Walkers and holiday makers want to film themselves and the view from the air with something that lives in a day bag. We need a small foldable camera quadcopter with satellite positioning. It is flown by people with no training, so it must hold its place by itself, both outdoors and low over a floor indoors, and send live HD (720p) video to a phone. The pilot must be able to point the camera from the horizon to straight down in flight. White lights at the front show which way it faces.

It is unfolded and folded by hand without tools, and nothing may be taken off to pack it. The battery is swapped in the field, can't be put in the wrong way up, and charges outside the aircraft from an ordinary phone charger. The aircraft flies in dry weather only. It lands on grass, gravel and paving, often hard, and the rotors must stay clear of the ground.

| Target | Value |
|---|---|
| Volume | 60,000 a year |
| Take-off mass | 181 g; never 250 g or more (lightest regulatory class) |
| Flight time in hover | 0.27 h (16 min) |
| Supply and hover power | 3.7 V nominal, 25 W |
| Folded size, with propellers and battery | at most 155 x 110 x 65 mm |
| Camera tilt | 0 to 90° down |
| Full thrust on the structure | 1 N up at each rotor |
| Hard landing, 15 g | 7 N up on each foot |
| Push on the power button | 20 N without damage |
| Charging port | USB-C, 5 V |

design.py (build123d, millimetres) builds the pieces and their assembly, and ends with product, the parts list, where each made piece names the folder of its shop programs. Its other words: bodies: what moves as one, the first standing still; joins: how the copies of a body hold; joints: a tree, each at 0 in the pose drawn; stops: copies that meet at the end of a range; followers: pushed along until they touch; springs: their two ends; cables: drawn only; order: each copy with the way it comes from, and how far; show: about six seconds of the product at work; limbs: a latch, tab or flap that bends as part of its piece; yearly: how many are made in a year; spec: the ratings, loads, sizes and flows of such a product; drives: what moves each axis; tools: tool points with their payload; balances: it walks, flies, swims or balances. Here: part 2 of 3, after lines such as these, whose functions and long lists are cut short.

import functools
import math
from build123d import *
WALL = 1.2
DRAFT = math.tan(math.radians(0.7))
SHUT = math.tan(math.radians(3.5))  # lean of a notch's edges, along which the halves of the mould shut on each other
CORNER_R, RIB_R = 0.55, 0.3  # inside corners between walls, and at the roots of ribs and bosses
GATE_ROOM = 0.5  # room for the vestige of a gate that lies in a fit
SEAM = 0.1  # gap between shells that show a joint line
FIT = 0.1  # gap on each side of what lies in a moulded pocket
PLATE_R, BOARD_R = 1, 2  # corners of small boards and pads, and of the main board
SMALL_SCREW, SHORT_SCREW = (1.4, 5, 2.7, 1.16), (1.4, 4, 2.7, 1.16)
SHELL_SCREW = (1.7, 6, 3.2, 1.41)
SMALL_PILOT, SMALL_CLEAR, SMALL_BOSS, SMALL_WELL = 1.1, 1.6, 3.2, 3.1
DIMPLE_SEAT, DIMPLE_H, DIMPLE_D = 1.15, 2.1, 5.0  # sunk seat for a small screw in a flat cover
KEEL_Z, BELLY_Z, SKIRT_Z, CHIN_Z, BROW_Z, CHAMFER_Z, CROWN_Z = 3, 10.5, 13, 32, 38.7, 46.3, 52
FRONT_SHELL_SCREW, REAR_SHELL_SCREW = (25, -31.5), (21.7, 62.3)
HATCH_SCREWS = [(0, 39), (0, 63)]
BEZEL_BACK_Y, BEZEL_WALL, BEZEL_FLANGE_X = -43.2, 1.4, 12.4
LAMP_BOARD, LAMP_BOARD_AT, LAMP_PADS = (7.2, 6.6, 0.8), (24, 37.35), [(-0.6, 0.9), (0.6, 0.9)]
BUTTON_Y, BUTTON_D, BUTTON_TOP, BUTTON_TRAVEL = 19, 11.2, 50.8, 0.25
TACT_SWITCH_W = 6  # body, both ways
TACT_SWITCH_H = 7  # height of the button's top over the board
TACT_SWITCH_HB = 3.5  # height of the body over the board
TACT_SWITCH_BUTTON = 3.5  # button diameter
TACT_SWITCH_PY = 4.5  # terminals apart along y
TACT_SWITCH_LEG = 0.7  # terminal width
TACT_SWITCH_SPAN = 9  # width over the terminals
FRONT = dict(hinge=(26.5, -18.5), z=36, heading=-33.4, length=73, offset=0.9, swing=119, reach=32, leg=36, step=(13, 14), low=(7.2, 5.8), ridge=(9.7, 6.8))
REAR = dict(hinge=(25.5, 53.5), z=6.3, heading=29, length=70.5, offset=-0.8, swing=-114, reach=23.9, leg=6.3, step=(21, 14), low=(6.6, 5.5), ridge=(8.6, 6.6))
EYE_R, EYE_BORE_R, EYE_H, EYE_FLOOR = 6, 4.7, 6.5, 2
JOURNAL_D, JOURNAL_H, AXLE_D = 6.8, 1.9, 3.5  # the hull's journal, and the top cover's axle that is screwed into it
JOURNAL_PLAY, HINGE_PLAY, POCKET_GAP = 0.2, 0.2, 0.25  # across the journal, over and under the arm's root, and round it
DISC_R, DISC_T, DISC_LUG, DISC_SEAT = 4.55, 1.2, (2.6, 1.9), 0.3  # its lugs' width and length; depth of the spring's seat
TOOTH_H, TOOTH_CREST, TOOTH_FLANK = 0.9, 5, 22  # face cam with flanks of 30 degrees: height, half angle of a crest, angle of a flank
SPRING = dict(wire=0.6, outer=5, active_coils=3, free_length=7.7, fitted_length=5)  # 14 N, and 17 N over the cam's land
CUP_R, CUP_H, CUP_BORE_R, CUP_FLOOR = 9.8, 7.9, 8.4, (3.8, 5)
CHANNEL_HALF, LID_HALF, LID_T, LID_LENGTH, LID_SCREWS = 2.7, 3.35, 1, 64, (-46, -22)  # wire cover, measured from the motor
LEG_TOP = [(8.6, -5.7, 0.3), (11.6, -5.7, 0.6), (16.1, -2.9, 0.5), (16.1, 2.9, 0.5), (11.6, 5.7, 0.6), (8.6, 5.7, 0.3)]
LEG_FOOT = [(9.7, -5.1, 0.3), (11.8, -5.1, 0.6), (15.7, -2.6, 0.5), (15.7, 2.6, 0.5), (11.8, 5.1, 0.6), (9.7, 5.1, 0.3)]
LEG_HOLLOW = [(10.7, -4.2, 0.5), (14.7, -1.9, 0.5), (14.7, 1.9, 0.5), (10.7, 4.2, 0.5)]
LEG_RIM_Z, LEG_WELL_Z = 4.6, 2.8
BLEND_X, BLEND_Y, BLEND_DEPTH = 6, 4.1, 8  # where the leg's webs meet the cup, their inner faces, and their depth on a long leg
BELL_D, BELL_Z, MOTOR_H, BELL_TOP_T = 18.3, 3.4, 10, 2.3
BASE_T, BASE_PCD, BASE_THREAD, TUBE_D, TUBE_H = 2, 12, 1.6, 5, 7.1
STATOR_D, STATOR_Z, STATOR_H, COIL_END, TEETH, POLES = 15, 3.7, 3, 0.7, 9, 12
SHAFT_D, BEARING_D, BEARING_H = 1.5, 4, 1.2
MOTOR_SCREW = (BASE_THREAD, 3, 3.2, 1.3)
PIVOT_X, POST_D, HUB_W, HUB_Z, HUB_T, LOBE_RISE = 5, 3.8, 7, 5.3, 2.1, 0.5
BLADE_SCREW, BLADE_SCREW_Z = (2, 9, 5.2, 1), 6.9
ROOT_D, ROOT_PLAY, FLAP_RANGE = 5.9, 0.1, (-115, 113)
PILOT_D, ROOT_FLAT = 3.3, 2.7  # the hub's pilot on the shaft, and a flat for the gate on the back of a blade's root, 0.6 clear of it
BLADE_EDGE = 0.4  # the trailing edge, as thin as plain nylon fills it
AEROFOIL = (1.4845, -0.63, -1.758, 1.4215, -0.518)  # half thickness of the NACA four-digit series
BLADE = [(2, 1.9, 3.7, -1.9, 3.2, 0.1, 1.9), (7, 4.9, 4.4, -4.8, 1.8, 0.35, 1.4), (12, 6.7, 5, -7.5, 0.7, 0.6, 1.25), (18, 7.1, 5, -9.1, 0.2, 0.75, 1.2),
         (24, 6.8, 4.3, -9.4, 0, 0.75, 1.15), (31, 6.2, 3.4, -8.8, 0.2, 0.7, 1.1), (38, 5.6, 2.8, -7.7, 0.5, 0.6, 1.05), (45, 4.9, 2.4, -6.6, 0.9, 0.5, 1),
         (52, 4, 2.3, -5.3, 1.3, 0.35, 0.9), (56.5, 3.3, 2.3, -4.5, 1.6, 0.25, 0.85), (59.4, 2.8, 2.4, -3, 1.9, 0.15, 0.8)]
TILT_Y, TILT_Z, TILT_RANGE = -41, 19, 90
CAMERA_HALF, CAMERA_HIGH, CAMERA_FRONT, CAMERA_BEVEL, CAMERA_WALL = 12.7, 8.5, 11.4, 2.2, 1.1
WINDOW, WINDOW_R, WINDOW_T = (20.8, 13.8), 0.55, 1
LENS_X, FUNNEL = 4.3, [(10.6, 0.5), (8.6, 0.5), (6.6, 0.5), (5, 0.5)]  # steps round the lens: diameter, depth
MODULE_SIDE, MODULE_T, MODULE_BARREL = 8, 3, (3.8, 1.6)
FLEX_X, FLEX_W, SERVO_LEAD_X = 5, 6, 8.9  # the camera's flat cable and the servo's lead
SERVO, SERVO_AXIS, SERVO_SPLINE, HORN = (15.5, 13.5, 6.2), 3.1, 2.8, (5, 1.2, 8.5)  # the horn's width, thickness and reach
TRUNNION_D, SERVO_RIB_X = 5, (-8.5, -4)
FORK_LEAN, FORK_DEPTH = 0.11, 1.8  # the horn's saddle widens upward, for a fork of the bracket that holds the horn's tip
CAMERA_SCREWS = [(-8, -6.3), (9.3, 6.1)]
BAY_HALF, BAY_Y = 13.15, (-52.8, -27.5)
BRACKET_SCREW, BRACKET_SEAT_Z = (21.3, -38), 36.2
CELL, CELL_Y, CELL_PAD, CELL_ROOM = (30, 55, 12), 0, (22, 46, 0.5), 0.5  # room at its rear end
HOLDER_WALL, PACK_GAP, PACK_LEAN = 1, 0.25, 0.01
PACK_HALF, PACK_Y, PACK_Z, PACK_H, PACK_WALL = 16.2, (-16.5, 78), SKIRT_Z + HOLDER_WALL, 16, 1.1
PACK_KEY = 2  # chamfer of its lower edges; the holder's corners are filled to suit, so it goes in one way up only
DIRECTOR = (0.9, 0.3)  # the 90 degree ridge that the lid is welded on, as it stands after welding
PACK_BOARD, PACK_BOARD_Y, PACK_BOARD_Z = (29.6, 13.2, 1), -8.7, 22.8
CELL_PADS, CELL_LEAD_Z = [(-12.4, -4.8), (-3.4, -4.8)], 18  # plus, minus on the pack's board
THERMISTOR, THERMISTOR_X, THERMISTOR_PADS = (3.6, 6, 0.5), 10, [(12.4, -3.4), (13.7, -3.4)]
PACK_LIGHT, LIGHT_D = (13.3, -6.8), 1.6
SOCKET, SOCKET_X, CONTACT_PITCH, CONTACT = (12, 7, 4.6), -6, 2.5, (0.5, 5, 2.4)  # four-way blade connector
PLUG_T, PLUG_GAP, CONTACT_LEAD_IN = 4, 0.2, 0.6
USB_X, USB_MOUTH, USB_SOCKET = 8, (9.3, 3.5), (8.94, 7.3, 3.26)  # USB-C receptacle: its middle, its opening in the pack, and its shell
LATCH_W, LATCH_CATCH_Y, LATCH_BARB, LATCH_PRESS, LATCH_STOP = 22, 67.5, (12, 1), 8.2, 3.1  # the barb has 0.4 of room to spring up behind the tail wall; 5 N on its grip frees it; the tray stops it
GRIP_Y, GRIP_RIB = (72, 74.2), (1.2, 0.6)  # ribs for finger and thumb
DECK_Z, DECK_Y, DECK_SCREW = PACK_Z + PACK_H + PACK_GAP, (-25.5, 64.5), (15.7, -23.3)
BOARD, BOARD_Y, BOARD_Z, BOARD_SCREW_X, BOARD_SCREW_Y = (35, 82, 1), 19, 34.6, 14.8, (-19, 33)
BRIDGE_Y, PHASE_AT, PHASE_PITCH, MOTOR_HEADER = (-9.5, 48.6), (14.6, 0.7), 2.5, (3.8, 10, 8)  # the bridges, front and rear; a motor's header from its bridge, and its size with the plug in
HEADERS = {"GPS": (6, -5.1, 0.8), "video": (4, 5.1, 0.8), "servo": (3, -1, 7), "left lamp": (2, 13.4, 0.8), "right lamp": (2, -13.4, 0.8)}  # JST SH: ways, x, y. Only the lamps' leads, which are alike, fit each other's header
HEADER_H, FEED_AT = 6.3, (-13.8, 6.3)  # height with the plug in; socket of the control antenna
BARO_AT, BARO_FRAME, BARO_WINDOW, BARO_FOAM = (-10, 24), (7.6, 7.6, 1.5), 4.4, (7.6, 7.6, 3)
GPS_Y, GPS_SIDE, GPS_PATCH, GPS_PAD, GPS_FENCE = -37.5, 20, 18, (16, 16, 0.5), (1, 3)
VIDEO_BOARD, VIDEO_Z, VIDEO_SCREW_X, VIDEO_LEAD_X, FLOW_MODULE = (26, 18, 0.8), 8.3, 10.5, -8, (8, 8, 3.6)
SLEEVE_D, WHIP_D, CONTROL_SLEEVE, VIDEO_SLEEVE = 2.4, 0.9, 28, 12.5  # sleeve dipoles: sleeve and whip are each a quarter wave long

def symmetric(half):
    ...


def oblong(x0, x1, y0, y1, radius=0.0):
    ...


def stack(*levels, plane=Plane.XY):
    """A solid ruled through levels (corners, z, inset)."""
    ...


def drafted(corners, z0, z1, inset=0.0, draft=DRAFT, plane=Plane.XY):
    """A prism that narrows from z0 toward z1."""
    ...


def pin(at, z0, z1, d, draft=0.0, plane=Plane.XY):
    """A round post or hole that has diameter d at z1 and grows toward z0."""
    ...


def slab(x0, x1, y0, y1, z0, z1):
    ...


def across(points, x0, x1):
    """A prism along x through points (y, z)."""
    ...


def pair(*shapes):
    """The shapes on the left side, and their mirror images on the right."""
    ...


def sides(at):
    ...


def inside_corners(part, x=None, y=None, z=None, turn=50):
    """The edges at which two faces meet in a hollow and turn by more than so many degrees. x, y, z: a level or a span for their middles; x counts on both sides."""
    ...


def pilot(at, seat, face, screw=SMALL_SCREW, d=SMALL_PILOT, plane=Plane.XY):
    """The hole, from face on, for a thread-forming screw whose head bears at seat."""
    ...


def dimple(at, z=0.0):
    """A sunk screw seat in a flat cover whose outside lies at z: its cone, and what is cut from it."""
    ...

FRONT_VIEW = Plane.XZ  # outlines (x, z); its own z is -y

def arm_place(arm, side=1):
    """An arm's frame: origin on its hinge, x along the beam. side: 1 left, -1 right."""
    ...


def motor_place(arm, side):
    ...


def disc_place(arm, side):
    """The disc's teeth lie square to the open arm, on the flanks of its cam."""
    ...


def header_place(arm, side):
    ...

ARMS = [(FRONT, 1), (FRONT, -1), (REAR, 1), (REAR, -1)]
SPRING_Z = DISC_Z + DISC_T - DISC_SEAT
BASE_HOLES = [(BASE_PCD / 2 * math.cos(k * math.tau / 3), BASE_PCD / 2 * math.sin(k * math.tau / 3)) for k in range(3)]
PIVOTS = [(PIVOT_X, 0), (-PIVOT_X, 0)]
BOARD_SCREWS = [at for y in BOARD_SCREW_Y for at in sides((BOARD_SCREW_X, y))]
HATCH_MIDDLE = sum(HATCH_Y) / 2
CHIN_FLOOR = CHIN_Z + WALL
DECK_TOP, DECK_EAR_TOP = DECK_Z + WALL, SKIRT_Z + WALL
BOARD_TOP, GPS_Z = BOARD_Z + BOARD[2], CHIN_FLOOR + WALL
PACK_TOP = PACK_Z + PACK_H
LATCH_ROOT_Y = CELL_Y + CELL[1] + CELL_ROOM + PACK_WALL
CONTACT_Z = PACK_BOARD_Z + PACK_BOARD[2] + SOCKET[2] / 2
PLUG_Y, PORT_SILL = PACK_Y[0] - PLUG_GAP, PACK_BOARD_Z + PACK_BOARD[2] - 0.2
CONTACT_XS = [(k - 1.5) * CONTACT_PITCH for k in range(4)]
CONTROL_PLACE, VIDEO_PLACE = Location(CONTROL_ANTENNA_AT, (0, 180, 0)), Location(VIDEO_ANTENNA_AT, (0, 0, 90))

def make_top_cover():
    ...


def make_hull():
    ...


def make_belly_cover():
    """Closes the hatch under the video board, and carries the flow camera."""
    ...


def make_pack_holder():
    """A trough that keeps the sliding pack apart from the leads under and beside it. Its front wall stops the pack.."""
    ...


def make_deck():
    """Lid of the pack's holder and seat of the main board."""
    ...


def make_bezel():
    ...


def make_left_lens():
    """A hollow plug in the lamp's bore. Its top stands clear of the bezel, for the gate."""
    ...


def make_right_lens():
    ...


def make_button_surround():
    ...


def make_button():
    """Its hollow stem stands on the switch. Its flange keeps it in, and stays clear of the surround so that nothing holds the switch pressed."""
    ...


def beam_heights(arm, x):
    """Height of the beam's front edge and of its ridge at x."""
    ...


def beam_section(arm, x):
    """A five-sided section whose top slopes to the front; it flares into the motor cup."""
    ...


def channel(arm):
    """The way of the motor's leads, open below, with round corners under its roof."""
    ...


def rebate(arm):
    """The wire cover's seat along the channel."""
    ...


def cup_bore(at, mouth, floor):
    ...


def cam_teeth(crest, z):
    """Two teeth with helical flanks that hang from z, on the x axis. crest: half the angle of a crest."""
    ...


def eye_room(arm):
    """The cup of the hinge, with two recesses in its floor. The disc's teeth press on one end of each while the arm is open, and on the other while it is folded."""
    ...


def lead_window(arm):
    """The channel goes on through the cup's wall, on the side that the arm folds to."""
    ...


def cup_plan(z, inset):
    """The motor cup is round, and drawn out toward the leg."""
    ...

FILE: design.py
def arm_shape(arm):
    length, y, leg = arm["length"], arm["offset"], arm["leg"]
    motor, at_motor = (length, y), Plane((length, y, 0))
    with BuildPart() as part:
        add(Solid.make_loft([beam_section(arm, 2 + (length - 8) * k / 20) for k in range(21)]))
        # The root is flat, to pass into the body
        front, rear = arm["step"]
        add(drafted([(-1, y - 6, 0), (front + (front - rear) * 0.2, y - 6, 0), (rear - (front - rear) * 0.2, y + 6, 0), (-1, y + 6, 0)], EYE_H, EYE_H + 4, 0, -0.3), mode=Mode.SUBTRACT)
        add(pin((0, 0), 0, EYE_H, 2 * (EYE_R - EYE_H * DRAFT), DRAFT))
        # The leg has a shallow well on top; the motor cup's sloping shoulder runs down into it
        add(stack((LEG_FOOT, -leg, 0), (LEG_TOP, 0, 0), (LEG_TOP, LEG_RIM_Z, 0.2), plane=at_motor))
        add(drafted(LEG_HOLLOW, LEG_RIM_Z + 1, LEG_WELL_Z, -0.3, DRAFT, at_motor), mode=Mode.SUBTRACT)
        add(at_motor * Solid.make_loft([cup_plan(0, 0), cup_plan(CUP_H + 1, 0.15)], ruled=True) & pin(motor, -1, CUP_H, BELL_D, 1))
        # A web on each side of the leg blends it into the cup's underside
        (top_x, top_y, _), (foot_x, foot_y, _), deep = LEG_TOP[-1], LEG_FOOT[-1], min(BLEND_DEPTH, 0.6 * leg)
        back = top_x + (foot_x - top_x) * deep / leg + 0.4
        with BuildSketch(Plane((length, y, 0), (1, 0, 0), (0, -1, 0))):
            with BuildLine():
                Polyline((back, -deep), (back + 0.5, -deep), (back + 0.5, 0.5), (BLEND_X, 0.5), (BLEND_X, 0))
                TangentArc((back, -deep), (BLEND_X, 0), tangent=(0, 1))
            make_face()
        blend = extrude(amount=CUP_R, both=True, mode=Mode.PRIVATE)
        for side in (1, -1):
            web = [oblong(0, 2 * CUP_R, *sorted((side * inner, side * (outer - 0.15)))) for inner, outer in ((BLEND_Y, top_y), (BLEND_Y + leg * DRAFT, foot_y))]
            add(blend & stack((web[0], 1, 0), (web[1], -leg, 0), plane=at_motor))
        add(drafted(LEG_HOLLOW, -leg, LEG_WELL_Z - WALL, 0, 0.0095, at_motor), mode=Mode.SUBTRACT)  # hollow leg
        # Seat of the motor, with the room for its screws and leads below
        add([cup_bore(motor, CUP_H, CUP_FLOOR[1]), cup_bore(motor, -2, CUP_FLOOR[0]), channel(arm), rebate(arm)], mode=Mode.SUBTRACT)
        with BuildSketch(at_motor.offset(CUP_FLOOR[0])):
            Circle(2.2)
            with Locations(BASE_HOLES):
                Circle(0.9)
            with Locations((-5.6, 0)):
                RectangleRounded(3.6, 4, 0.8)
        extrude(amount=CUP_FLOOR[1] - CUP_FLOOR[0], mode=Mode.SUBTRACT)
        for x in LID_SCREWS:
            add(pin((length + x, y), beam_heights(arm, length + x)[0], DIMPLE_H, SMALL_BOSS - 0.2, DRAFT))
            add(pilot((length + x, y), DIMPLE_SEAT, DIMPLE_H, SHORT_SCREW), mode=Mode.SUBTRACT)
        add([*eye_room(arm), lead_window(arm)], mode=Mode.SUBTRACT)
        add([pin((0, 0), 0, EYE_FLOOR, JOURNAL_D + JOURNAL_PLAY), pin((0, 0), 0, 0.3, JOURNAL_D + JOURNAL_PLAY, 1)], mode=Mode.SUBTRACT)
    return part.part


@functools.cache
def make_front_left_arm():
    return arm_shape(FRONT)


def make_front_right_arm():
    return mirror(make_front_left_arm(), Plane.XZ)


@functools.cache
def make_rear_left_arm():
    return arm_shape(REAR)


def make_rear_right_arm():
    return mirror(make_rear_left_arm(), Plane.XZ)


def make_wire_cover():
    """Cemented into an arm's rebate, it closes the channel to a tube, and the motor cup."""
    with BuildPart() as cover:
        with BuildSketch():
            Circle(CUP_BORE_R - SEAM)
            Rectangle(LID_LENGTH, 2 * LID_HALF, align=(Align.MAX, Align.CENTER))
            with Locations(BASE_HOLES):
                Circle(1.2, mode=Mode.SUBTRACT)  # air for the windings, and way for a driver
        extrude(amount=LID_T)
        fillet(cover.edges().group_by(Axis.Z)[-1].filter_by(Axis.X), RIB_R - SEAM)
        for x in LID_SCREWS:
            cone, holes = dimple((x, 0))
            add(cone)
            add(holes, mode=Mode.SUBTRACT)
    return cover.part


def make_hinge_disc():
    """A face cam that its spring presses on the arm's floor. It slides on the cover's axle, and its two lugs slide in the journal's slot.."""
    with BuildPart() as disc:
        with BuildSketch():
            Circle(DISC_R)
            with Locations((0, DISC_R)):
                Rectangle(2 * DISC_R, 2 * GATE_ROOM, mode=Mode.SUBTRACT)  # a flat for the gate
        extrude(amount=DISC_T)
        add([tooth & pin((0, 0), -2 * TOOTH_H, DISC_T, 2 * (DISC_R - FIT)) for tooth in cam_teeth(TOOTH_CREST, 0)])
        with BuildSketch():
            Circle(JOURNAL_D / 2 - FIT)
            Rectangle(JOURNAL_D, DISC_LUG[0], mode=Mode.INTERSECT)
        extrude(amount=-DISC_LUG[1])
        with Locations((0, 0, DISC_T)):
            CounterBoreHole(AXLE_D / 2 + 1.5 * FIT, SPRING["outer"] / 2 + FIT, DISC_SEAT)
    return disc.part


def make_hinge_spring():
    with BuildPart() as spring:
        with BuildSketch():
            Circle(SPRING["outer"] / 2)
            Circle(SPRING["outer"] / 2 - SPRING["wire"], mode=Mode.SUBTRACT)
        extrude(amount=SPRING["fitted_length"])
    return spring.part


def make_hub():
    top = HUB_Z + HUB_T
    with BuildPart() as hub:
        with BuildSketch(Plane.XY.offset(HUB_Z)):
            SlotCenterToCenter(2 * PIVOT_X, HUB_W)
        extrude(amount=HUB_T)
        add([pin(at, top, top + LOBE_RISE, HUB_W - 0.6, 0.6) for at in PIVOTS])
        # The posts take the screws' load, so that the blades swing freely
        add([pin(at, HUB_Z, 0, POST_D - 0.1, 0.01) for at in PIVOTS])
        add(pin((0, 0), HUB_Z, 0, PILOT_D, DRAFT))
        add(drafted(oblong(-0.5, 0.5, -2.6, 2.6), HUB_Z, 0))
        with Locations(Plane.XY.offset(top + LOBE_RISE)):
            with Locations(PIVOTS):
                CounterBoreHole(BLADE_SCREW[0] / 2 + FIT, BLADE_SCREW[2] / 2 + 0.15, top + LOBE_RISE - BLADE_SCREW_Z)
            Hole(SHAFT_D / 2 + FIT)
    return hub.part


def blade_point(row, share, rise=0.0):
    """A point over a section's mean line, at a share of its chord from the leading edge."""
    x, y0, z0, y1, z1, camber, _ = row
    return Vector(x, y0 + (y1 - y0) * share, z0 + (z1 - z0) * share + 4 * camber * share * (1 - share) + rise)


def aerofoil(row, steps=6):
    """A section with a round nose, drawn from the trailing edge's lower corner to its upper one."""
    half = lambda share: row[6] * sum(factor * share ** (power or 0.5) for power, factor in enumerate(AEROFOIL)) + share * BLADE_EDGE / 2
    points = [blade_point(row, (k / steps) ** 2, math.copysign(half((k / steps) ** 2), k)) for k in range(-steps, steps + 1)]
    return Wire([Edge.make_spline(points, parameters=list(range(len(points)))), Edge.make_line(points[-1], points[0])])


@functools.cache
def make_blade_a():
    """For the rotors that turn anticlockwise."""
    with BuildPart() as blade:
        add(Solid.make_loft([aerofoil(row) for row in BLADE]))
        add(pin((0, 0), ROOT_PLAY, HUB_Z - ROOT_PLAY, ROOT_D))
        add([pin((0, 0), 0, HUB_Z, POST_D + 2 * ROOT_PLAY), slab(-ROOT_D, -ROOT_FLAT, -ROOT_D, ROOT_D, 0, HUB_Z)], mode=Mode.SUBTRACT)
    return blade.part


def make_blade_b():
    """For the rotors that turn clockwise."""
    return mirror(make_blade_a(), Plane.XZ)


# ---------------------------------------------------------------- camera

def camera_outline(inset=0.0):
    return oblong(-CAMERA_HALF + inset, CAMERA_HALF - inset, -CAMERA_HIGH + inset, CAMERA_HIGH - inset, 1.6 - inset)


SERVO_X = (-CAMERA_HALF + CAMERA_WALL + 3 * FIT, -CAMERA_HALF + CAMERA_WALL + 3 * FIT + SERVO[0])
FUNNEL_FLOOR = CAMERA_FRONT - WINDOW_T - sum(depth for _, depth in FUNNEL)
MODULE_SEAT = FUNNEL_FLOOR - CAMERA_WALL


def servo_hole():
    return pin((0, 0), -CAMERA_HALF - 1, -CAMERA_HALF + 2, SERVO_SPLINE + 0.6, plane=Plane.YZ)


def make_camera_housing():
    """Its origin is on the tilt axis, and it looks along -y."""
    face, plate = CAMERA_FRONT, CAMERA_FRONT - WINDOW_T
    bevel = oblong(-WINDOW[0] / 2 - 0.9, WINDOW[0] / 2 + 0.9, -WINDOW[1] / 2 - 0.9, WINDOW[1] / 2 + 0.9, 1.3)
    with BuildPart() as housing:
        add(stack((camera_outline(), 0, 0), (camera_outline(), face - CAMERA_BEVEL, 0.12), (bevel, face, 0), plane=FRONT_VIEW))
        add(drafted(camera_outline(CAMERA_WALL), 0, plate - CAMERA_WALL - 0.3, 0, 0.013, FRONT_VIEW), mode=Mode.SUBTRACT)
        with BuildSketch(FRONT_VIEW.offset(plate)):
            RectangleRounded(WINDOW[0] + 3 * FIT, WINDOW[1] + 3 * FIT, WINDOW_R + FIT)
        extrude(amount=WINDOW_T, mode=Mode.SUBTRACT)
        # The stepped funnel round the lens; behind it a square pocket, which sets the camera module level
        seat = oblong(LENS_X - MODULE_SIDE / 2, LENS_X + MODULE_SIDE / 2, -MODULE_SIDE / 2, MODULE_SIDE / 2)
        add(drafted(seat, MODULE_SEAT - MODULE_T / 2, plate - 0.5, -CAMERA_WALL, -DRAFT, FRONT_VIEW))
        add(pin((LENS_X, 0), plate - 0.5, MODULE_SEAT + 1, MODULE_SIDE + 1, 0.8, FRONT_VIEW))
        add(drafted(seat, MODULE_SEAT, 0, -FIT / 2, -0.04, FRONT_VIEW), mode=Mode.SUBTRACT)
        depth = plate
        for d, step in FUNNEL:
            depth -= step
            add(pin((LENS_X, 0), plate, depth, d, plane=FRONT_VIEW), mode=Mode.SUBTRACT)
        add(pin((LENS_X, 0), plate, MODULE_SEAT, MODULE_BARREL[0] + 2 * FIT, plane=FRONT_VIEW), mode=Mode.SUBTRACT)
        # Screw bosses, two ribs that the servo lies on, half of the trunnion and of the servo's hole
        add([pin(at, plate - 0.6, 0, SMALL_BOSS, DRAFT, FRONT_VIEW) for at in CAMERA_SCREWS])
        add([pilot(at, -CAMERA_WALL, 0, plane=FRONT_VIEW) for at in CAMERA_SCREWS], mode=Mode.SUBTRACT)
        add([drafted(oblong(x - 0.65, x + 0.65, -3, 3), plate - 0.6, SERVO_AXIS, 0, DRAFT, FRONT_VIEW) for x in SERVO_RIB_X])
        add(pin((0, 0), CAMERA_HALF - 0.5, BAY_HALF + 1.6, TRUNNION_D, plane=Plane.YZ) & slab(0, 20, -5, 0, -5, 5))
        add(servo_hole(), mode=Mode.SUBTRACT)
    return housing.part


def servo_room(grow=0.0, front=0.0):
    """The servo's pocket, with round corners; grown by a wall, the hump round it."""
    room = drafted(oblong(*SERVO_X, -SERVO[2] / 2, SERVO[2] / 2, CORNER_R - FIT), SERVO_AXIS - SERVO[1] - 3 * FIT - grow, front, -1.7 * FIT - grow, -0.01, FRONT_VIEW)
    return room.fillet(CORNER_R + grow, room.faces().sort_by(Axis.Y)[-1].edges())


def make_camera_back():
    """A lid with a hump that holds the servo."""
    with BuildPart() as back:
        add(drafted(camera_outline(), 0, -CAMERA_WALL, -2 * CORNER_R, 0, FRONT_VIEW))
        add(servo_room(CAMERA_WALL, -0.5))
        fillet(inside_corners(back.part), CORNER_R)
        add(drafted(camera_outline(), 0, -SERVO[1], 0, 0, FRONT_VIEW), mode=Mode.INTERSECT)
        add(pin((0, 0), CAMERA_HALF - 2, BAY_HALF + 1.6, TRUNNION_D, plane=Plane.YZ) & slab(0, 20, 0, 5, -5, 5))
        add([servo_room(0, 1), servo_hole()], mode=Mode.SUBTRACT)
        with BuildSketch(FRONT_VIEW):
            with Locations(CAMERA_SCREWS):
                Circle(SMALL_CLEAR / 2)
            with Locations((SERVO_LEAD_X - 0.9, 0.5)):
                RectangleRounded(3.4, 6, 0.6)  # for the servo's lead and plug
            with Locations((FLEX_X, -CAMERA_HIGH)):
                RectangleRounded(FLEX_W + 1, 2 * CAMERA_WALL + 2, 0.4)  # the flat cable is laid into this notch as the lid goes on
        extrude(amount=-CAMERA_WALL, mode=Mode.SUBTRACT)
    return back.part


def make_camera_window():
    with BuildPart() as window:
        with BuildSketch():
            RectangleRounded(*WINDOW, WINDOW_R)
        extrude(amount=WINDOW_T)
    return window.part


def make_tilt_bracket():
    """Roof of the camera's bay and seat of the GPS module. Its two tongues close the saddles."""
    half, (x, y) = BAY_HALF + WALL + 1.4, BRACKET_SCREW
    with BuildPart() as bracket:
        with BuildSketch(Plane.XY.offset(CHIN_FLOOR)):
            Polygon(*[corner[:2] for corner in symmetric([(BAY_HALF, BAY_Y[0] - 0.3, 0), (half, BAY_Y[0] + 2, 0), (half, y - 2.4, 0), (x - 3.2, y - 2.4, 0), (x - 3.2, y + 2.4, 0), (half, y + 2.4, 0),
                                                          (half, BAY_Y[1] + WALL, 0)])], align=None)
        extrude(amount=WALL)
        riser = drafted(oblong(x - 3.2, x - 2, y - 2.4, y + 2.4), CHIN_FLOOR, BRACKET_SEAT_Z, 0, 0)
        ear = drafted([(x - 3.2, y - 2.4, 0), (x + 2.4, y - 2.4, 2.3), (x + 2.4, y + 2.4, 2.3), (x - 3.2, y + 2.4, 0)], BRACKET_SEAT_Z, BRACKET_SEAT_Z + WALL, 0, 0)
        add(pair(riser, ear))
        # A fence squares the GPS module, and so its compass; the module's socket fits the gap at the back only
        near, (thick, high) = GPS_SIDE / 2 + FIT, GPS_FENCE
        fence = [(near, near + thick, -6, 6), (0, 6, -near - thick, -near), (5, 9, near, near + thick)]
        add(pair(*(slab(x0, x1, GPS_Y + y0, GPS_Y + y1, GPS_Z, GPS_Z + high) for x0, x1, y0, y1 in fence)))
        add(pair(pin(BRACKET_SCREW, BRACKET_SEAT_Z, BRACKET_SEAT_Z + WALL, SMALL_CLEAR)), mode=Mode.SUBTRACT)
        tip = TILT_Z + HORN[2]
        fork = HORN[0] + 2 * FORK_LEAN * (HORN[0] / 2 + HORN[2] - FORK_DEPTH) - FIT
        for side, wide, low in ((1, TRUNNION_D, TILT_Z + 1.6), (-1, fork, tip - FORK_DEPTH)):
            xs = sorted((side * (BAY_HALF + 0.25), side * (BAY_HALF + 1.25)))
            add(drafted(oblong(*xs, TILT_Y - wide / 2, TILT_Y + wide / 2), low, CHIN_FLOOR, 0, -0.0095))
        add(drafted(oblong(-BAY_HALF - 2, -BAY_HALF, TILT_Y - HORN[0] / 2, TILT_Y + HORN[0] / 2), tip + FIT, tip - FORK_DEPTH, -FIT / 2, -0.03), mode=Mode.SUBTRACT)
        add(pin((TILT_Y, TILT_Z), BAY_HALF - 1, BAY_HALF + 2, TRUNNION_D + 0.2, plane=Plane.YZ), mode=Mode.SUBTRACT)
        # A third tongue lies against the end of the horn
        end = BAY_HALF + 0.1 + HORN[1] + FIT
        add(drafted(oblong(-end - 0.95, -end, TILT_Y - 1.8, TILT_Y + 1.8), TILT_Z - 1.5, CHIN_FLOOR, 0, -0.0095))
        add(drafted(oblong(-end - 0.5, -end + 0.5, TILT_Y - 1.5, TILT_Y + 1.5), TILT_Z + HORN[2] + 0.6, CHIN_FLOOR, 0, -0.0095))
    return bracket.part


# ---------------------------------------------------------------- battery pack

def pack_plan():
    return symmetric([(PACK_HALF, PACK_Y[0], PACK_KEY + 0.8), (PACK_HALF, PACK_Y[1] - 1.2, 4), (0, PACK_Y[1], 120)])


def pack_shell(depth, top):
    """All that lies more than depth inside the tray's skin, up to top."""
    plan, knee = pack_plan(), PACK_Z + PACK_KEY + 0.41 * depth
    return stack((plan, PACK_Z + depth, PACK_KEY + 0.41 * depth), (plan, knee, depth), (plan, top, depth - PACK_LEAN * (top - knee)))

def pack_ports():
    """The two notches in the pack's front: middle, width, and the height at which each is closed from above."""
    floor = PACK_BOARD_Z + PACK_BOARD[2]
    return [(SOCKET_X, SOCKET[0] + 0.2, floor + SOCKET[2] + 0.1), (USB_X, USB_MOUTH[0], floor + USB_MOUTH[1])]


def tray_notches():
    """For the two ports, and for the latch when it is pressed."""
    ports = [drafted(oblong(x - w / 2, x + w / 2, PACK_Y[0] - 1, PACK_Y[0] + 2), PORT_SILL, PACK_TOP, 0, -SHUT) for x, w, _ in pack_ports()]
    return [*ports, drafted(oblong(-LATCH_W / 2 - 0.5, LATCH_W / 2 + 0.5, PACK_Y[1] - 3, PACK_Y[1] + 1), PACK_TOP - PACK_WALL - LATCH_STOP, PACK_TOP, 0, -SHUT)]


def make_pack_tray():
    """Three rooms: for the board, for the cell with room to swell, and an empty one that the latch bends into."""
    under, lean = PACK_TOP - PACK_WALL, PACK_LEAN * (PACK_H - PACK_KEY - PACK_WALL)
    rim, foot, end = under - DIRECTOR[1], (PACK_WALL - DIRECTOR[0]) / 2 - lean, PACK_BOARD_Y + PACK_BOARD[1] / 2
    with BuildPart() as tray:
        add(pack_shell(0, rim))
        add(pack_shell(PACK_WALL, PACK_TOP), mode=Mode.SUBTRACT)
        # The wall behind the cell is welded to the lid at the latch's root; the one ahead of it has slots for the cell's leads
        behind = drafted(oblong(-20, 20, LATCH_ROOT_Y - PACK_WALL + 0.1, LATCH_ROOT_Y), rim, PACK_Z, 0, -PACK_LEAN)
        ahead = drafted(oblong(-20, 20, end + 0.25, end + 1.25), PACK_BOARD_Z + 2, PACK_Z, 0, -PACK_LEAN)
        slots = [drafted(oblong(x - 1.1, x + 1.1, end - 1, CELL_Y), CELL_LEAD_Z - 1.5, PACK_TOP, 0, -PACK_LEAN) for x, _ in CELL_PADS]
        ribs = pair(*(drafted(oblong(PACK_BOARD[0] / 2 - 0.8, 20, y - 0.5, y + 0.5), PACK_BOARD_Z, PACK_Z, 0, -PACK_LEAN) for y in (PACK_BOARD_Y - 4, PACK_BOARD_Y + 4)))
        add([wall & pack_shell(PACK_WALL / 2, PACK_TOP) for wall in (behind, ahead)])
        fillet(inside_corners(tray.part, turn=30), CORNER_R)
        add([rib & pack_shell(PACK_WALL / 2, PACK_TOP) for rib in ribs])
        fillet(inside_corners(tray.part), RIB_R)
        add(grip_ribs(PACK_Z, -1))
        fillet(inside_corners(tray.part), RIB_R)
        ridge = [stack((pack_plan(), rim, low), (pack_plan(), under, low + way * DIRECTOR[1])) for low, way in ((foot, 1), (foot + DIRECTOR[0], -1))]
        add([ridge[0] - ridge[1], ridge[0] & drafted(oblong(-20, 20, LATCH_ROOT_Y - DIRECTOR[0], LATCH_ROOT_Y), rim, under, 0, 1)])
        add([*tray_notches(), *slots], mode=Mode.SUBTRACT)
    return tray.part


def grip_ribs(z, way):
    (width, high), half = GRIP_RIB, LATCH_W / 2 - 1
    return [drafted(oblong(-half, half, y - width / 2, y + width / 2, 0.5), z, z + way * high, 0, 0.3) for y in GRIP_Y]


def make_pack_lid():
    """Welded on the tray. Its springy tongue latches behind the top cover's tail wall."""
    under, half, (barb_w, barb_h) = PACK_TOP - PACK_WALL, LATCH_W / 2, LATCH_BARB
    with BuildPart() as lid:
        add(drafted(pack_plan(), under, PACK_TOP, -0.12, 0))
        add(pair(slab(half, half + 1, LATCH_ROOT_Y, PACK_Y[1] + 1, under, PACK_TOP)), mode=Mode.SUBTRACT)
        add(across([(LATCH_CATCH_Y - 3.1, PACK_TOP), (LATCH_CATCH_Y, PACK_TOP), (LATCH_CATCH_Y, PACK_TOP + barb_h), (LATCH_CATCH_Y - 0.5, PACK_TOP + barb_h)], -barb_w / 2, barb_w / 2))
        add([*grip_ribs(PACK_TOP, 1), drafted(oblong(1 - half, half - 1, PACK_Y[1] - 2.3, PACK_Y[1] - 0.7, 0.5), PACK_TOP, PACK_TOP + 1.6, 0, 0.15)])
        add(pin(PACK_LIGHT, under, PACK_TOP, LIGHT_D), mode=Mode.SUBTRACT)  # the charge light shines through this
        # Tabs close the ports from above; pins keep the board down; ribs locate the lid
        for x, w, low in pack_ports():
            reach = w / 2 + (low - PORT_SILL) * SHUT
            add(drafted(oblong(x - reach, x + reach, PACK_Y[0] - 0.1, PACK_Y[0] + 0.95), under, low))
        add(pair(pin((PACK_BOARD[0] / 2 - 0.9, PACK_BOARD_Y - 2.9), under, PACK_BOARD_Z + PACK_BOARD[2], 1.6, DRAFT)))
        add(pair(slab(PACK_HALF - PACK_WALL - 1, PACK_HALF - PACK_WALL, LATCH_ROOT_Y + 2, LATCH_CATCH_Y, under - 1.2, under)))
    return lid.part


# ---------------------------------------------------------------- bare boards and foam

def plate(size, radius=PLATE_R, holes=(), d=SMALL_CLEAR):
    with BuildPart() as part:
        with BuildSketch():
            RectangleRounded(size[0], size[1], radius)
            if holes:
                with Locations(list(holes)):
                    Circle(d / 2, mode=Mode.SUBTRACT)
        extrude(amount=size[2])
    return part.part


def make_main_board():
    return plate(BOARD, BOARD_R, [(x, y - BOARD_Y) for x, y in BOARD_SCREWS])


def make_pack_board():
    return plate(PACK_BOARD)


def make_lamp_board():
    return plate(LAMP_BOARD)


def make_barometer_frame():
    """Sticky on both faces. Its window keeps the adhesive off the barometer's port."""
    return plate(BARO_FRAME, holes=[(0, 0)], d=BARO_WINDOW)


def make_barometer_foam():
    """Open cells and no adhesive: it keeps draughts off the barometer, and lets the air's pressure through."""
    return plate(BARO_FOAM)


def make_gps_pad():
    return plate(GPS_PAD)


def make_cell_pad():
    return plate(CELL_PAD)


# ---------------------------------------------------------------- bought parts

def screw_shape(d, length, head, high, point=0.0, crown=0.7):
    """A screw with a cross recess; point: length of a thread-forming tip; crown: the head's flat top over its diameter."""
    tip = [(0.15, -length), (d / 2, point - length)] if point else [(0.38 * d, -length), (d / 2, 0.12 * d - length)]
    with BuildPart() as screw:
        with BuildSketch(Plane.XZ):
            Polygon((0, -length), *tip, (d / 2, 0), (head / 2, 0), (head / 2, high * (crown - 0.12)), (crown * head / 2, high), (0, high), align=None)
        revolve(axis=Axis.Z)
        with BuildSketch(Plane.XY.offset(high)):
            Rectangle(head * (crown - 0.15), 0.3 * d)
            Rectangle(0.3 * d, head * (crown - 0.15))
        extrude(amount=-0.6 * high, mode=Mode.SUBTRACT)
    return screw.part


def make_small_screw():
    return screw_shape(*SMALL_SCREW, 0.8 * SMALL_SCREW[0])


def make_short_screw():
    return screw_shape(*SHORT_SCREW, 0.8 * SHORT_SCREW[0])


def make_shell_screw():
    return screw_shape(*SHELL_SCREW, 0.8 * SHELL_SCREW[0])


def make_motor_screw():
    return screw_shape(*MOTOR_SCREW)


def make_blade_screw():
    return screw_shape(*BLADE_SCREW, crown=0.92)


def make_motor_base():
    with BuildPart() as base:
        with BuildSketch():
            Circle(3.6)
            with PolarLocations(BASE_PCD / 4, 3):
                SlotCenterToCenter(BASE_PCD / 2, 3.4)
            with Locations(BASE_HOLES):
                Circle(BASE_THREAD / 2, mode=Mode.SUBTRACT)
        extrude(amount=BASE_T)
        add(pin((0, 0), 0, TUBE_H, TUBE_D))
        add([pin((0, 0), 0, TUBE_H, 3), pin((0, 0), 0, 1 + BEARING_H, BEARING_D), pin((0, 0), TUBE_H - BEARING_H, TUBE_H, BEARING_D)], mode=Mode.SUBTRACT)
    return base.part


def make_motor_bearing():
    with BuildPart() as bearing:
        with BuildSketch():
            Circle(BEARING_D / 2)
            Circle(SHAFT_D / 2 + 0.02, mode=Mode.SUBTRACT)
        extrude(amount=BEARING_H)
        with BuildSketch(Plane.XY, Plane.XY.offset(BEARING_H)):
            Circle(BEARING_D / 2 - 0.35)
            Circle(SHAFT_D / 2 + 0.35, mode=Mode.SUBTRACT)
        extrude(amount=0.15, both=True, mode=Mode.SUBTRACT)
    return bearing.part


def make_motor_stator():
    with BuildPart() as stator:
        with BuildSketch(Plane.XY.offset(STATOR_Z)):
            Circle(STATOR_D / 2)
            Circle(STATOR_D / 2 - 0.7, mode=Mode.SUBTRACT)
            with PolarLocations(STATOR_D / 2, TEETH, 180 / TEETH):
                Rectangle(2, 1.2, mode=Mode.SUBTRACT)
            with PolarLocations(5, TEETH):
                Rectangle(4, 1.3)
            Circle(3.5)
            Circle(TUBE_D / 2, mode=Mode.SUBTRACT)
        extrude(amount=STATOR_H)
    return stator.part


def make_motor_winding():
    """Nine coils, joined by the ring of their crossovers."""
    with BuildPart() as winding:
        with BuildSketch(Plane.XY.offset(STATOR_Z - COIL_END)):
            with PolarLocations(0, TEETH):
                Polygon((3.55, -1.1), (6.45, -1.9), (6.45, 1.9), (3.55, 1.1), align=None)
        extrude(amount=STATOR_H + 2 * COIL_END)
        chamfer([edge for edge in winding.edges().filter_by(Plane.XY) if 2.9 < edge.length < 3.1], 0.4)
        with BuildSketch(Plane.XY.offset(STATOR_Z)):
            with PolarLocations(5, TEETH):
                Rectangle(4, 1.3)
        extrude(amount=STATOR_H, mode=Mode.SUBTRACT)
        with BuildSketch(Plane.XY.offset(STATOR_Z - COIL_END + 0.1)):
            Circle(3.9)
            Circle(3.1, mode=Mode.SUBTRACT)
        extrude(amount=COIL_END - 0.2)
    return winding.part


def make_motor_bell():
    r, under = BELL_D / 2, MOTOR_H - BELL_TOP_T
    with BuildPart() as bell:
        with BuildSketch(Plane.XZ):
            Polygon((0, 0.2), (SHAFT_D / 2, 0.2), (SHAFT_D / 2, TUBE_H + 0.05), (1.1, TUBE_H + 0.05), (1.1, under), (r - 0.6, under), (r - 0.6, BELL_Z), (r, BELL_Z), (r, MOTOR_H - 1.1),
                    (r - 0.35, MOTOR_H - 1.1), (r - 0.35, MOTOR_H - 0.4), (r - 0.75, MOTOR_H), (SHAFT_D / 2, MOTOR_H), (SHAFT_D / 2, MOTOR_H + 5), (0, MOTOR_H + 5), align=None)
        revolve(axis=Axis.Z)
        with BuildSketch(Plane.XY.offset(under)):
            with Locations(PIVOTS):
                Circle(BLADE_SCREW[0] / 2)
            with PolarLocations(5.9, 2, 60), GridLocations(0, 1.7, 1, 2):
                SlotOverall(3.6, 0.8)
            with PolarLocations(5.9, 2, 120), GridLocations(0, 1.7, 1, 2):
                SlotOverall(3.6, 0.8)
        extrude(amount=BELL_TOP_T, mode=Mode.SUBTRACT)
    return bell.part


def make_motor_magnets():
    with BuildPart() as magnets:
        with BuildSketch(Plane.XY.offset(STATOR_Z - 0.3)):
            Circle(BELL_D / 2 - 0.6)
            Circle(STATOR_D / 2 + 0.2, mode=Mode.SUBTRACT)
            with PolarLocations(STATOR_D / 2 + 0.2, POLES):
                Rectangle(1.3, 0.7, mode=Mode.SUBTRACT)
        extrude(amount=STATOR_H + 0.6)
    return magnets.part


def make_motor_retainer():
    with BuildPart() as ring:
        with BuildSketch(Plane.XY.offset(0.35)):
            Circle(1.4)
            Circle(SHAFT_D / 2, mode=Mode.SUBTRACT)
        extrude(amount=0.6)
    return ring.part


def make_servo_case():
    """In the camera's frame: its output lies on the tilt axis."""
    with BuildPart() as case:
        add(slab(*SERVO_X, -SERVO_AXIS, SERVO[1] - SERVO_AXIS, -SERVO[2] / 2, SERVO[2] / 2))
        fillet(case.edges().filter_by(Axis.X), 0.6)
        add(pin((0, 0), SERVO_X[0], SERVO_X[0] + 3, SERVO_SPLINE + 0.06, plane=Plane.YZ), mode=Mode.SUBTRACT)
    return case.part


def make_servo_output():
    """The output shaft with its horn, which stands upright in the hull's saddle."""
    x = -BAY_HALF - 0.1
    with BuildPart() as output:
        add(pin((0, 0), x, SERVO_X[0] + 2.95, SERVO_SPLINE, plane=Plane.YZ))
        add(slab(x - HORN[1], x, -HORN[0] / 2, HORN[0] / 2, -HORN[0] / 2, HORN[2]))
    return output.part


def make_camera_module():
    with BuildPart() as module:
        with BuildSketch(FRONT_VIEW.offset(MODULE_SEAT)):
            RectangleRounded(MODULE_SIDE, MODULE_SIDE, 0.5)
        extrude(amount=-MODULE_T)
        add(pin((0, 0), MODULE_SEAT, MODULE_SEAT + MODULE_BARREL[1], MODULE_BARREL[0], plane=FRONT_VIEW))
        add(pin((0, 0), MODULE_SEAT + MODULE_BARREL[1], MODULE_SEAT + MODULE_BARREL[1] - 0.5, 1.4, 1.4, FRONT_VIEW), mode=Mode.SUBTRACT)
    return module.part


def make_gps_module():
    """Shield can, board with the compass, ceramic patch, and the socket of its lead."""
    with BuildPart() as module:
        add([slab(-8, 8, -8, 8, 0, 1.8), Pos(0, 0, 1.8) * plate((GPS_SIDE, GPS_SIDE, 0.8)), Pos(0, 0, 2.6) * plate((GPS_PATCH, GPS_PATCH, 4), 2), pin((0, 1.5), 6.6, 7, 2)])
        add(slab(-4, 4, 8, GPS_SIDE / 2 + 1, 0, 1.8))
    return module.part


def make_video_module():
    with BuildPart() as module:
        add(plate(VIDEO_BOARD, 1, sides((VIDEO_SCREW_X, 0))))
        add(slab(-7.5, 7.5, -3, 8, VIDEO_BOARD[2], 2.4))  # shield
        add([slab(FLEX_X - 5, FLEX_X + 5, -8.5, -5, VIDEO_BOARD[2], 2.6), slab(VIDEO_LEAD_X - 3, VIDEO_LEAD_X + 3, -8.5, -4.5, VIDEO_BOARD[2], 2.8)])  # sockets of camera and lead
    return module.part


def make_flow_module():
    with BuildPart() as module:
        add([plate(FLOW_MODULE, 0.5), pin((0, 0), -0.9, 0, 4)])
    return module.part


def antenna_shape(sleeve):
    """Its lead enters the sleeve at the origin, and its whip points along y."""
    with BuildPart() as antenna:
        with BuildSketch():
            Polygon((0, 0), (SLEEVE_D / 2, 0), (SLEEVE_D / 2, sleeve - 0.5), (WHIP_D / 2, sleeve), (WHIP_D / 2, 2 * sleeve), (0, 2 * sleeve), align=None)
        revolve(axis=Axis.Y)
    return antenna.part


def make_control_antenna():
    return antenna_shape(CONTROL_SLEEVE)


def make_video_antenna():
    return antenna_shape(VIDEO_SLEEVE)


def make_thermistor():
    return plate(THERMISTOR)


def make_cell():
    with BuildPart() as cell:
        Box(*CELL, align=(Align.CENTER, Align.MIN, Align.MIN))
        fillet(cell.edges().filter_by(Axis.Y), 3)
        chamfer(cell.edges().filter_by(Plane.XZ), 0.4)
    return cell.part


def make_pack_socket():
    """Its origin is the middle of its mouth. A funnel leads each blade to its spring contacts."""
    with BuildPart() as socket:
        add(slab(-SOCKET[0] / 2, SOCKET[0] / 2, 0, SOCKET[1], -SOCKET[2] / 2, SOCKET[2] / 2))
        for x in CONTACT_XS:
            slot = oblong(x - CONTACT[0] / 2 - 0.03, x + CONTACT[0] / 2 + 0.03, -CONTACT[2] / 2 - 0.4, CONTACT[2] / 2 + 0.4)
            add(stack((slot, 0, -CONTACT_LEAD_IN), (slot, -2 * CONTACT_LEAD_IN, 0), (slot, -CONTACT[1] - 0.5, 0), plane=FRONT_VIEW), mode=Mode.SUBTRACT)
    return socket.part


def make_usb_socket():
    """A USB-C receptacle with its tongue. Its origin lies on the board, under the middle of its mouth."""
    width, length, high = USB_SOCKET
    with BuildPart() as socket:
        with BuildSketch(FRONT_VIEW):
            with Locations((0, high / 2)):
                SlotOverall(width, high)
        extrude(amount=-length)
        with BuildSketch(FRONT_VIEW):
            with Locations((0, high / 2)):
                SlotOverall(width - 0.6, high - 0.7)
                Rectangle(6.7, 0.7, mode=Mode.SUBTRACT)
        extrude(amount=-6, mode=Mode.SUBTRACT)
    return socket.part


def make_pack_plug():
    """A right-angle plug that hangs under the main board. Its origin is the middle of its blades' roots."""
    with BuildPart() as plug:
        add(slab(-SOCKET[0] / 2, SOCKET[0] / 2, -PLUG_T, 0, -SOCKET[2] / 2, BOARD_Z - CONTACT_Z))
        for x in CONTACT_XS:
            blade = oblong(x - CONTACT[0] / 2, x + CONTACT[0] / 2, -CONTACT[2] / 2, CONTACT[2] / 2)
            add(stack((blade, 0, 0), (blade, CONTACT_LEAD_IN - CONTACT[1], 0), (blade, -CONTACT[1], 0.18), plane=FRONT_VIEW))
    return plug.part


def make_motor_header():
    """An upright header with its plug in; a rib of the plug in a slot of the shroud keys the order of the phases."""
    (width, length, high), shroud = MOTOR_HEADER, 5.5
    with BuildPart() as header:
        Box(width, length, shroud, align=(Align.CENTER, Align.CENTER, Align.MIN))
        Box(width - 0.8, length - 1.2, high, align=(Align.CENTER, Align.CENTER, Align.MIN))
        add(slab(0, width / 2, PHASE_PITCH - 0.6, PHASE_PITCH + 0.6, shroud, high))
    return header.part


def header_shape(ways):
    """An upright JST SH header, 1 mm pitch, with its keyed plug in."""
    half = ways / 2 + 1
    with BuildPart() as header:
        add([slab(-half, half, -1.45, 1.45, 0, 4.25), slab(-half + 0.6, half - 0.6, -1, 1, 4.25, HEADER_H), slab(-half, half, -1.3, 1.3, HEADER_H - 0.8, HEADER_H)])
    return header.part


def make_six_way_header():
    return header_shape(6)


def make_four_way_header():
    return header_shape(4)


def make_three_way_header():
    return header_shape(3)


def make_two_way_header():
    return header_shape(2)


def make_tact_switch_body():
    side = TACT_SWITCH_W / 2
    leg = [(side - 0.3, 1), (side - 0.3, 1.3), (side + 0.7, 1.3), (side + 0.7, 0.3), (TACT_SWITCH_SPAN / 2, 0.3), (TACT_SWITCH_SPAN / 2, 0), (side + 0.4, 0), (side + 0.4, 1)]
    with BuildPart() as body:
        with Locations((0, 0, (TACT_SWITCH_HB - 0.4) / 2)):
            Box(TACT_SWITCH_W, TACT_SWITCH_W, TACT_SWITCH_HB - 0.4)
        with Locations((0, 0, TACT_SWITCH_HB - 0.2)):
            Box(TACT_SWITCH_W - 0.3, TACT_SWITCH_W - 0.3, 0.4)  # the steel cover
        with Locations(*[(s * 0.38 * TACT_SWITCH_W, t * 0.38 * TACT_SWITCH_W, TACT_SWITCH_HB + 0.1) for s in (-1, 1) for t in (-1, 1)]):
            Cylinder(0.07 * TACT_SWITCH_W, 0.2)  # the pegs that rivet it on
        with Locations((0, 0, TACT_SWITCH_HB)):
            Cylinder(TACT_SWITCH_BUTTON / 2 + 0.1, 2.6, mode=Mode.SUBTRACT)
        for y in (-TACT_SWITCH_PY / 2, TACT_SWITCH_PY / 2):
            with BuildSketch(Plane.XZ.offset(y)):
                with BuildLine():
                    Polyline(*leg, close=True)
                make_face()
                mirror(about=Plane.YZ)
            extrude(amount=TACT_SWITCH_LEG / 2, both=True)
    return body.part


def make_tact_switch_button():
    with BuildPart() as button:
        with Locations((0, 0, TACT_SWITCH_HB - 0.8)):
            Cylinder(TACT_SWITCH_BUTTON / 2, TACT_SWITCH_H - TACT_SWITCH_HB + 0.8, align=(Align.CENTER, Align.CENTER, Align.MIN))
        chamfer(button.faces().sort_by(Axis.Z)[-1].edges(), 0.15)
    return button.part


# ---------------------------------------------------------------- assembly

NAMES = ["front left", "front right", "rear left", "rear right"]
HUB_ANGLES = [54.5, 125, 121.5, 57]  # from +x
BLADE_ANGLES = [(0, 0), (0, 0), (11, 8), (0, 0)]  # each blade against its hub
CLOCKWISE = [0, 3]
ARM_PLACES = [arm_place(*arm) for arm in ARMS]
MOTOR_PLACES = [motor_place(*arm) for arm in ARMS]
DISC_PLACES = [disc_place(*arm) for arm in ARMS]
LID_PLACES = [place * Pos(0, 0, -CUP_FLOOR[1]) for place in MOTOR_PLACES]
BELL_PLACES = [Location(place.position, (0, 0, angle)) for place, angle in zip(MOTOR_PLACES, HUB_ANGLES)]
HUB_PLACES = [place * Pos(0, 0, MOTOR_H) for place in BELL_PLACES]
BLADE_PLACES = [[hub * Rot(0, 0, 180 * k) * Pos(PIVOT_X, 0, 0) * Rot(0, 0, angle) for k, angle in enumerate(angles)] for hub, angles in zip(HUB_PLACES, BLADE_ANGLES)]
CAMERA_PLACE = Pos(0, TILT_Y, TILT_Z)
UPWARD, BACKWARD = Rot(180, 0, 0), Rot(-90, 0, 0)  # screws driven from below, and from behind
CELL_Z = PACK_Z + PACK_WALL + CELL_PAD[2]

if __name__ == "__main__":
    small_screw, short_screw, shell_screw, motor_screw, blade_screw = make_small_screw(), make_short_screw(), make_shell_screw(), make_motor_screw(), make_blade_screw()
    base, bearing, stator, winding = make_motor_base(), make_motor_bearing(), make_motor_stator(), make_motor_winding()
    bell, magnets, retainer = make_motor_bell(), make_motor_magnets(), make_motor_retainer()
    wire_cover, disc, spring, hub, blade_a, blade_b = make_wire_cover(), make_hinge_disc(), make_hinge_spring(), make_hub(), make_blade_a(), make_blade_b()
    lamp_board, motor_header, two_way = make_lamp_board(), make_motor_header(), make_two_way_header()
    assembly = Compound(children=[
        Location() * make_hull(),  # Hull-1
        Location() * make_top_cover(),  # Top cover-1
        Location() * make_belly_cover(),  # Belly cover-1
        Location() * make_pack_holder(),  # Pack holder-1
        Location() * make_deck(),  # Deck-1
        Location() * make_bezel(),  # Bezel-1
        Location() * make_left_lens(),  # Left lens-1
        Location() * make_right_lens(),  # Right lens-1
        *[Pos(x, BEZEL_BACK_Y + LAMP_BOARD[2], z) * Rot(90, 0, 0) * lamp_board for x, z in sides(LAMP_BOARD_AT)],  # Lamp board
        Location() * make_button_surround(),  # Button surround-1
        Pos(0, BUTTON_Y, 0) * make_button(),  # Button-1
        ARM_PLACES[0] * make_front_left_arm(),  # Front left arm-1
        ARM_PLACES[1] * make_front_right_arm(),  # Front right arm-1
        ARM_PLACES[2] * make_rear_left_arm(),  # Rear left arm-1
        ARM_PLACES[3] * make_rear_right_arm(),  # Rear right arm-1
        *[place * wire_cover for place in LID_PLACES],  # Wire cover
        *[place * Pos(x, 0, DIMPLE_SEAT) * UPWARD * short_screw for place in LID_PLACES for x in LID_SCREWS],  # Wire cover screw
        *[place * disc for place in DISC_PLACES],  # Hinge disc
        *[place * Pos(0, 0, SPRING_Z) * spring for place in ARM_PLACES],  # Hinge spring
        *[place * Pos(0, 0, -HINGE_PLAY - WALL) * UPWARD * shell_screw for place in ARM_PLACES],  # Hinge screw
        *[place * base for place in MOTOR_PLACES],  # Motor base
        *[place * Pos(0, 0, z) * bearing for place in MOTOR_PLACES for z in (1, TUBE_H - BEARING_H)],  # Motor bearing
        *[place * stator for place in MOTOR_PLACES],  # Motor stator
        *[place * winding for place in MOTOR_PLACES],  # Motor winding
        *[place * bell for place in BELL_PLACES],  # Motor bell
        *[place * magnets for place in BELL_PLACES],  # Motor magnets
        *[place * retainer for place in BELL_PLACES],  # Motor retainer
        *[place * Pos(*at, CUP_FLOOR[0]) * UPWARD * motor_screw for place in LID_PLACES for at in BASE_HOLES],  # Motor screw
        *[place * hub for place in HUB_PLACES],  # Hub
        *[place * blade_a for k in (1, 2) for place in BLADE_PLACES[k]],  # Blade A
        *[place * blade_b for k in CLOCKWISE for place in BLADE_PLACES[k]],  # Blade B
        *[place * Pos(*at, BLADE_SCREW_Z) * blade_screw for place in HUB_PLACES for at in PIVOTS],  # Blade screw
        CAMERA_PLACE * make_camera_housing(),  # Camera housing-1
        CAMERA_PLACE * make_camera_back(),  # Camera back-1
        CAMERA_PLACE * Pos(0, WINDOW_T - CAMERA_FRONT, 0) * Rot(90, 0, 0) * make_camera_window(),  # Camera window-1
        CAMERA_PLACE * Pos(LENS_X, 0, 0) * make_camera_module(),  # Camera module-1
        CAMERA_PLACE * make_servo_case(),  # Servo case-1
        CAMERA_PLACE * make_servo_output(),  # Servo output-1
        *[CAMERA_PLACE * Pos(x, CAMERA_WALL, z) * BACKWARD * small_screw for x, z in CAMERA_SCREWS],  # Camera screw
        Location() * make_tilt_bracket(),  # Tilt bracket-1
        *[Pos(*at, BRACKET_SEAT_Z + WALL) * short_screw for at in sides(BRACKET_SCREW)],  # Bracket screw
        Pos(0, GPS_Y, GPS_Z) * make_gps_pad(),  # GPS pad-1
        Pos(0, GPS_Y, GPS_Z + GPS_PAD[2]) * make_gps_module(),  # GPS module-1
        CONTROL_PLACE * make_control_antenna(),  # Control antenna-1
        VIDEO_PLACE * make_video_antenna(),  # Video antenna-1
        *[Pos(*at, DECK_TOP) * small_screw for at in sides(DECK_SCREW)],  # Deck screw
        Pos(0, BOARD_Y, BOARD_Z) * make_main_board(),  # Main board-1
        *[Pos(*at, BOARD_TOP) * small_screw for at in BOARD_SCREWS],  # Board screw
        Pos(*HEADERS["GPS"][1:], BOARD_TOP) * make_six_way_header(),  # Six way header-1
        Pos(*HEADERS["video"][1:], BOARD_TOP) * make_four_way_header(),  # Four way header-1
        Pos(*HEADERS["servo"][1:], BOARD_TOP) * make_three_way_header(),  # Three way header-1
        *[Pos(x, y, BOARD_TOP) * two_way for ways, x, y in HEADERS.values() if ways == 2],  # Two way header
        *[header_place(*arm) * motor_header for arm in ARMS],  # Motor header
        Pos(*BARO_AT, BOARD_TOP) * make_barometer_frame(),  # Barometer frame-1
        Pos(*BARO_AT, BOARD_TOP + BARO_FRAME[2]) * make_barometer_foam(),  # Barometer foam-1
        Pos(0, BUTTON_Y, BOARD_TOP) * make_tact_switch_body(),  # Switch body-1
        Pos(0, BUTTON_Y, BOARD_TOP) * make_tact_switch_button(),  # Switch plunger-1
        Pos(0, HATCH_MIDDLE, KEEL_Z + WALL) * make_flow_module(),  # Flow module-1
        Pos(0, HATCH_MIDDLE, VIDEO_Z) * make_video_module(),  # Video module-1
        *[Pos(*at, VIDEO_Z + VIDEO_BOARD[2]) * small_screw for at in sides((VIDEO_SCREW_X, HATCH_MIDDLE))],  # Video screw
        *[Pos(*at, KEEL_Z + DIMPLE_SEAT) * UPWARD * small_screw for at in HATCH_SCREWS],  # Belly screw
        *[Pos(*at, z) * UPWARD * shell_screw for place, z in ((FRONT_SHELL_SCREW, BROW_Z - 2), (REAR_SHELL_SCREW, SKIRT_Z - WALL)) for at in sides(place)],  # Shell screw
        Pos(SOCKET_X, PLUG_Y, CONTACT_Z) * make_pack_plug(),  # Pack plug-1
        Location() * make_pack_tray(),  # Pack tray-1
        Location() * make_pack_lid(),  # Pack lid-1
        Pos(0, CELL_Y + CELL[1] / 2, PACK_Z + PACK_WALL) * make_cell_pad(),  # Cell pad-1
        Pos(0, CELL_Y, CELL_Z) * make_cell(),  # Cell-1
        Pos(THERMISTOR_X, CELL_Y + 1 + THERMISTOR[1] / 2, CELL_Z + CELL[2]) * make_thermistor(),  # Thermistor-1
        Pos(0, PACK_BOARD_Y, PACK_BOARD_Z) * make_pack_board(),  # Pack board-1
        Pos(SOCKET_X, PACK_Y[0], CONTACT_Z) * make_pack_socket(),  # Pack socket-1
        Pos(USB_X, PACK_Y[0], PACK_BOARD_Z + PACK_BOARD[2]) * make_usb_socket(),  # USB socket-1
    ])


# ---------------------------------------------------------------- product

GREY, DARK, BLACK = "#727070 plastic", "#565658 plastic", "black plastic"
MOTOR = "brushless outrunner motor 1503, 4800 KV, 0.18 ohm, 1S, 5 A, shaft 1.5"
SERVO_NAME = "micro servo 1.7 g, 3.7 V, 0.007 N m at stall, with horn"
SWITCH_NAME = "tactile switch 6 x 6 x 7, surface mount, 1.6 N"


def made(name, material="ABS", finish=GREY, **more):
    return {name: {"folder": name.lower().replace(" ", "_"), "material": material, "finish": finish, **more}}


def bought(name, material, finish, grams, **more):
    return {"bought": name, "material": material, "finish": finish, "grams": grams, **more}


def tapped(places, d, pitch, z0, z1, male=False):
    return [{"male": male, "d": d, "pitch": pitch, "from": [x, y, z0], "to": [x, y, z1]} for x, y in places]


def copies(piece, count, group=0):
    return [f"{piece}-{group * count + k + 1}" for k in range(count)]


pieces = {
    **made("Hull"), **made("Top cover"), **made("Belly cover"), **made("Pack holder", finish=BLACK), **made("Deck", finish=BLACK), **made("Bezel"), **made("Button surround"), **made("Button"),
    **made("Left lens", "PC", "clear"), **made("Right lens", "PC", "clear"),
    **made("Front left arm"), **made("Front right arm"), **made("Rear left arm"), **made("Rear right arm"), **made("Wire cover"),
    **made("Hinge disc", "acetal (POM)", "white plastic"), **made("Hinge spring", "spring steel", "steel"),
    **made("Hub", "PA6-GF30", DARK), **made("Blade A", "PA6", DARK), **made("Blade B", "PA6", DARK),
    **made("Camera housing", finish=DARK), **made("Camera back", finish=DARK), **made("Camera window", "acrylic", "clear"), **made("Tilt bracket", finish=BLACK),
    **made("Pack tray"), **made("Pack lid"),
    **made("Main board", "FR4", "green"), **made("Pack board", "FR4", "green"), **made("Lamp board", "FR4", "white"),
    **made("Barometer frame", "foam", "black foam"), **made("GPS pad", "foam", "black foam"), **made("Cell pad", "foam", "black foam"),  # self-adhesive
    **made("Barometer foam", "foam", "black foam"),
    "Motor base": bought(MOTOR, "aluminium", "aluminium", 0.5, threads=tapped(BASE_HOLES, BASE_THREAD, 0.35, 0, BASE_T)),
    "Motor bearing": bought(MOTOR, "bearing steel", "steel", 0.1),
    "Motor stator": bought(MOTOR, "silicon steel", "dark green paint", 1.9),
    "Motor winding": bought(MOTOR, "copper", "copper", 1.7),
    "Motor bell": bought(MOTOR, "steel and aluminium", "dark grey anodised", 2.8, threads=tapped(PIVOTS, BLADE_SCREW[0], 0.4, MOTOR_H, MOTOR_H - BELL_TOP_T)),
    "Motor magnets": bought(MOTOR, "NdFeB", "nickel", 1.0),
    "Motor retainer": bought(MOTOR, "brass", "brass", 0.03),
    "Servo case": bought(SERVO_NAME, "PC", BLACK, 1.6),
    "Servo output": bought(SERVO_NAME, "acetal", "white plastic", 0.1),
    "Switch body": bought(SWITCH_NAME, "pa6", BLACK, 0.25),
    "Switch plunger": bought(SWITCH_NAME, "pom", "grey plastic", 0.058),
    "Camera module": bought("camera module 720p, 8 x 8, 2.8 V 0.2 W, with lens and flat cable", "LCP and glass", BLACK, 0.6),
    "GPS module": bought("GPS module 20 x 20 with 18 mm patch and compass, 3 V 0.12 W", "ceramic on FR4", "#d8cbb0 plastic", 7.5),
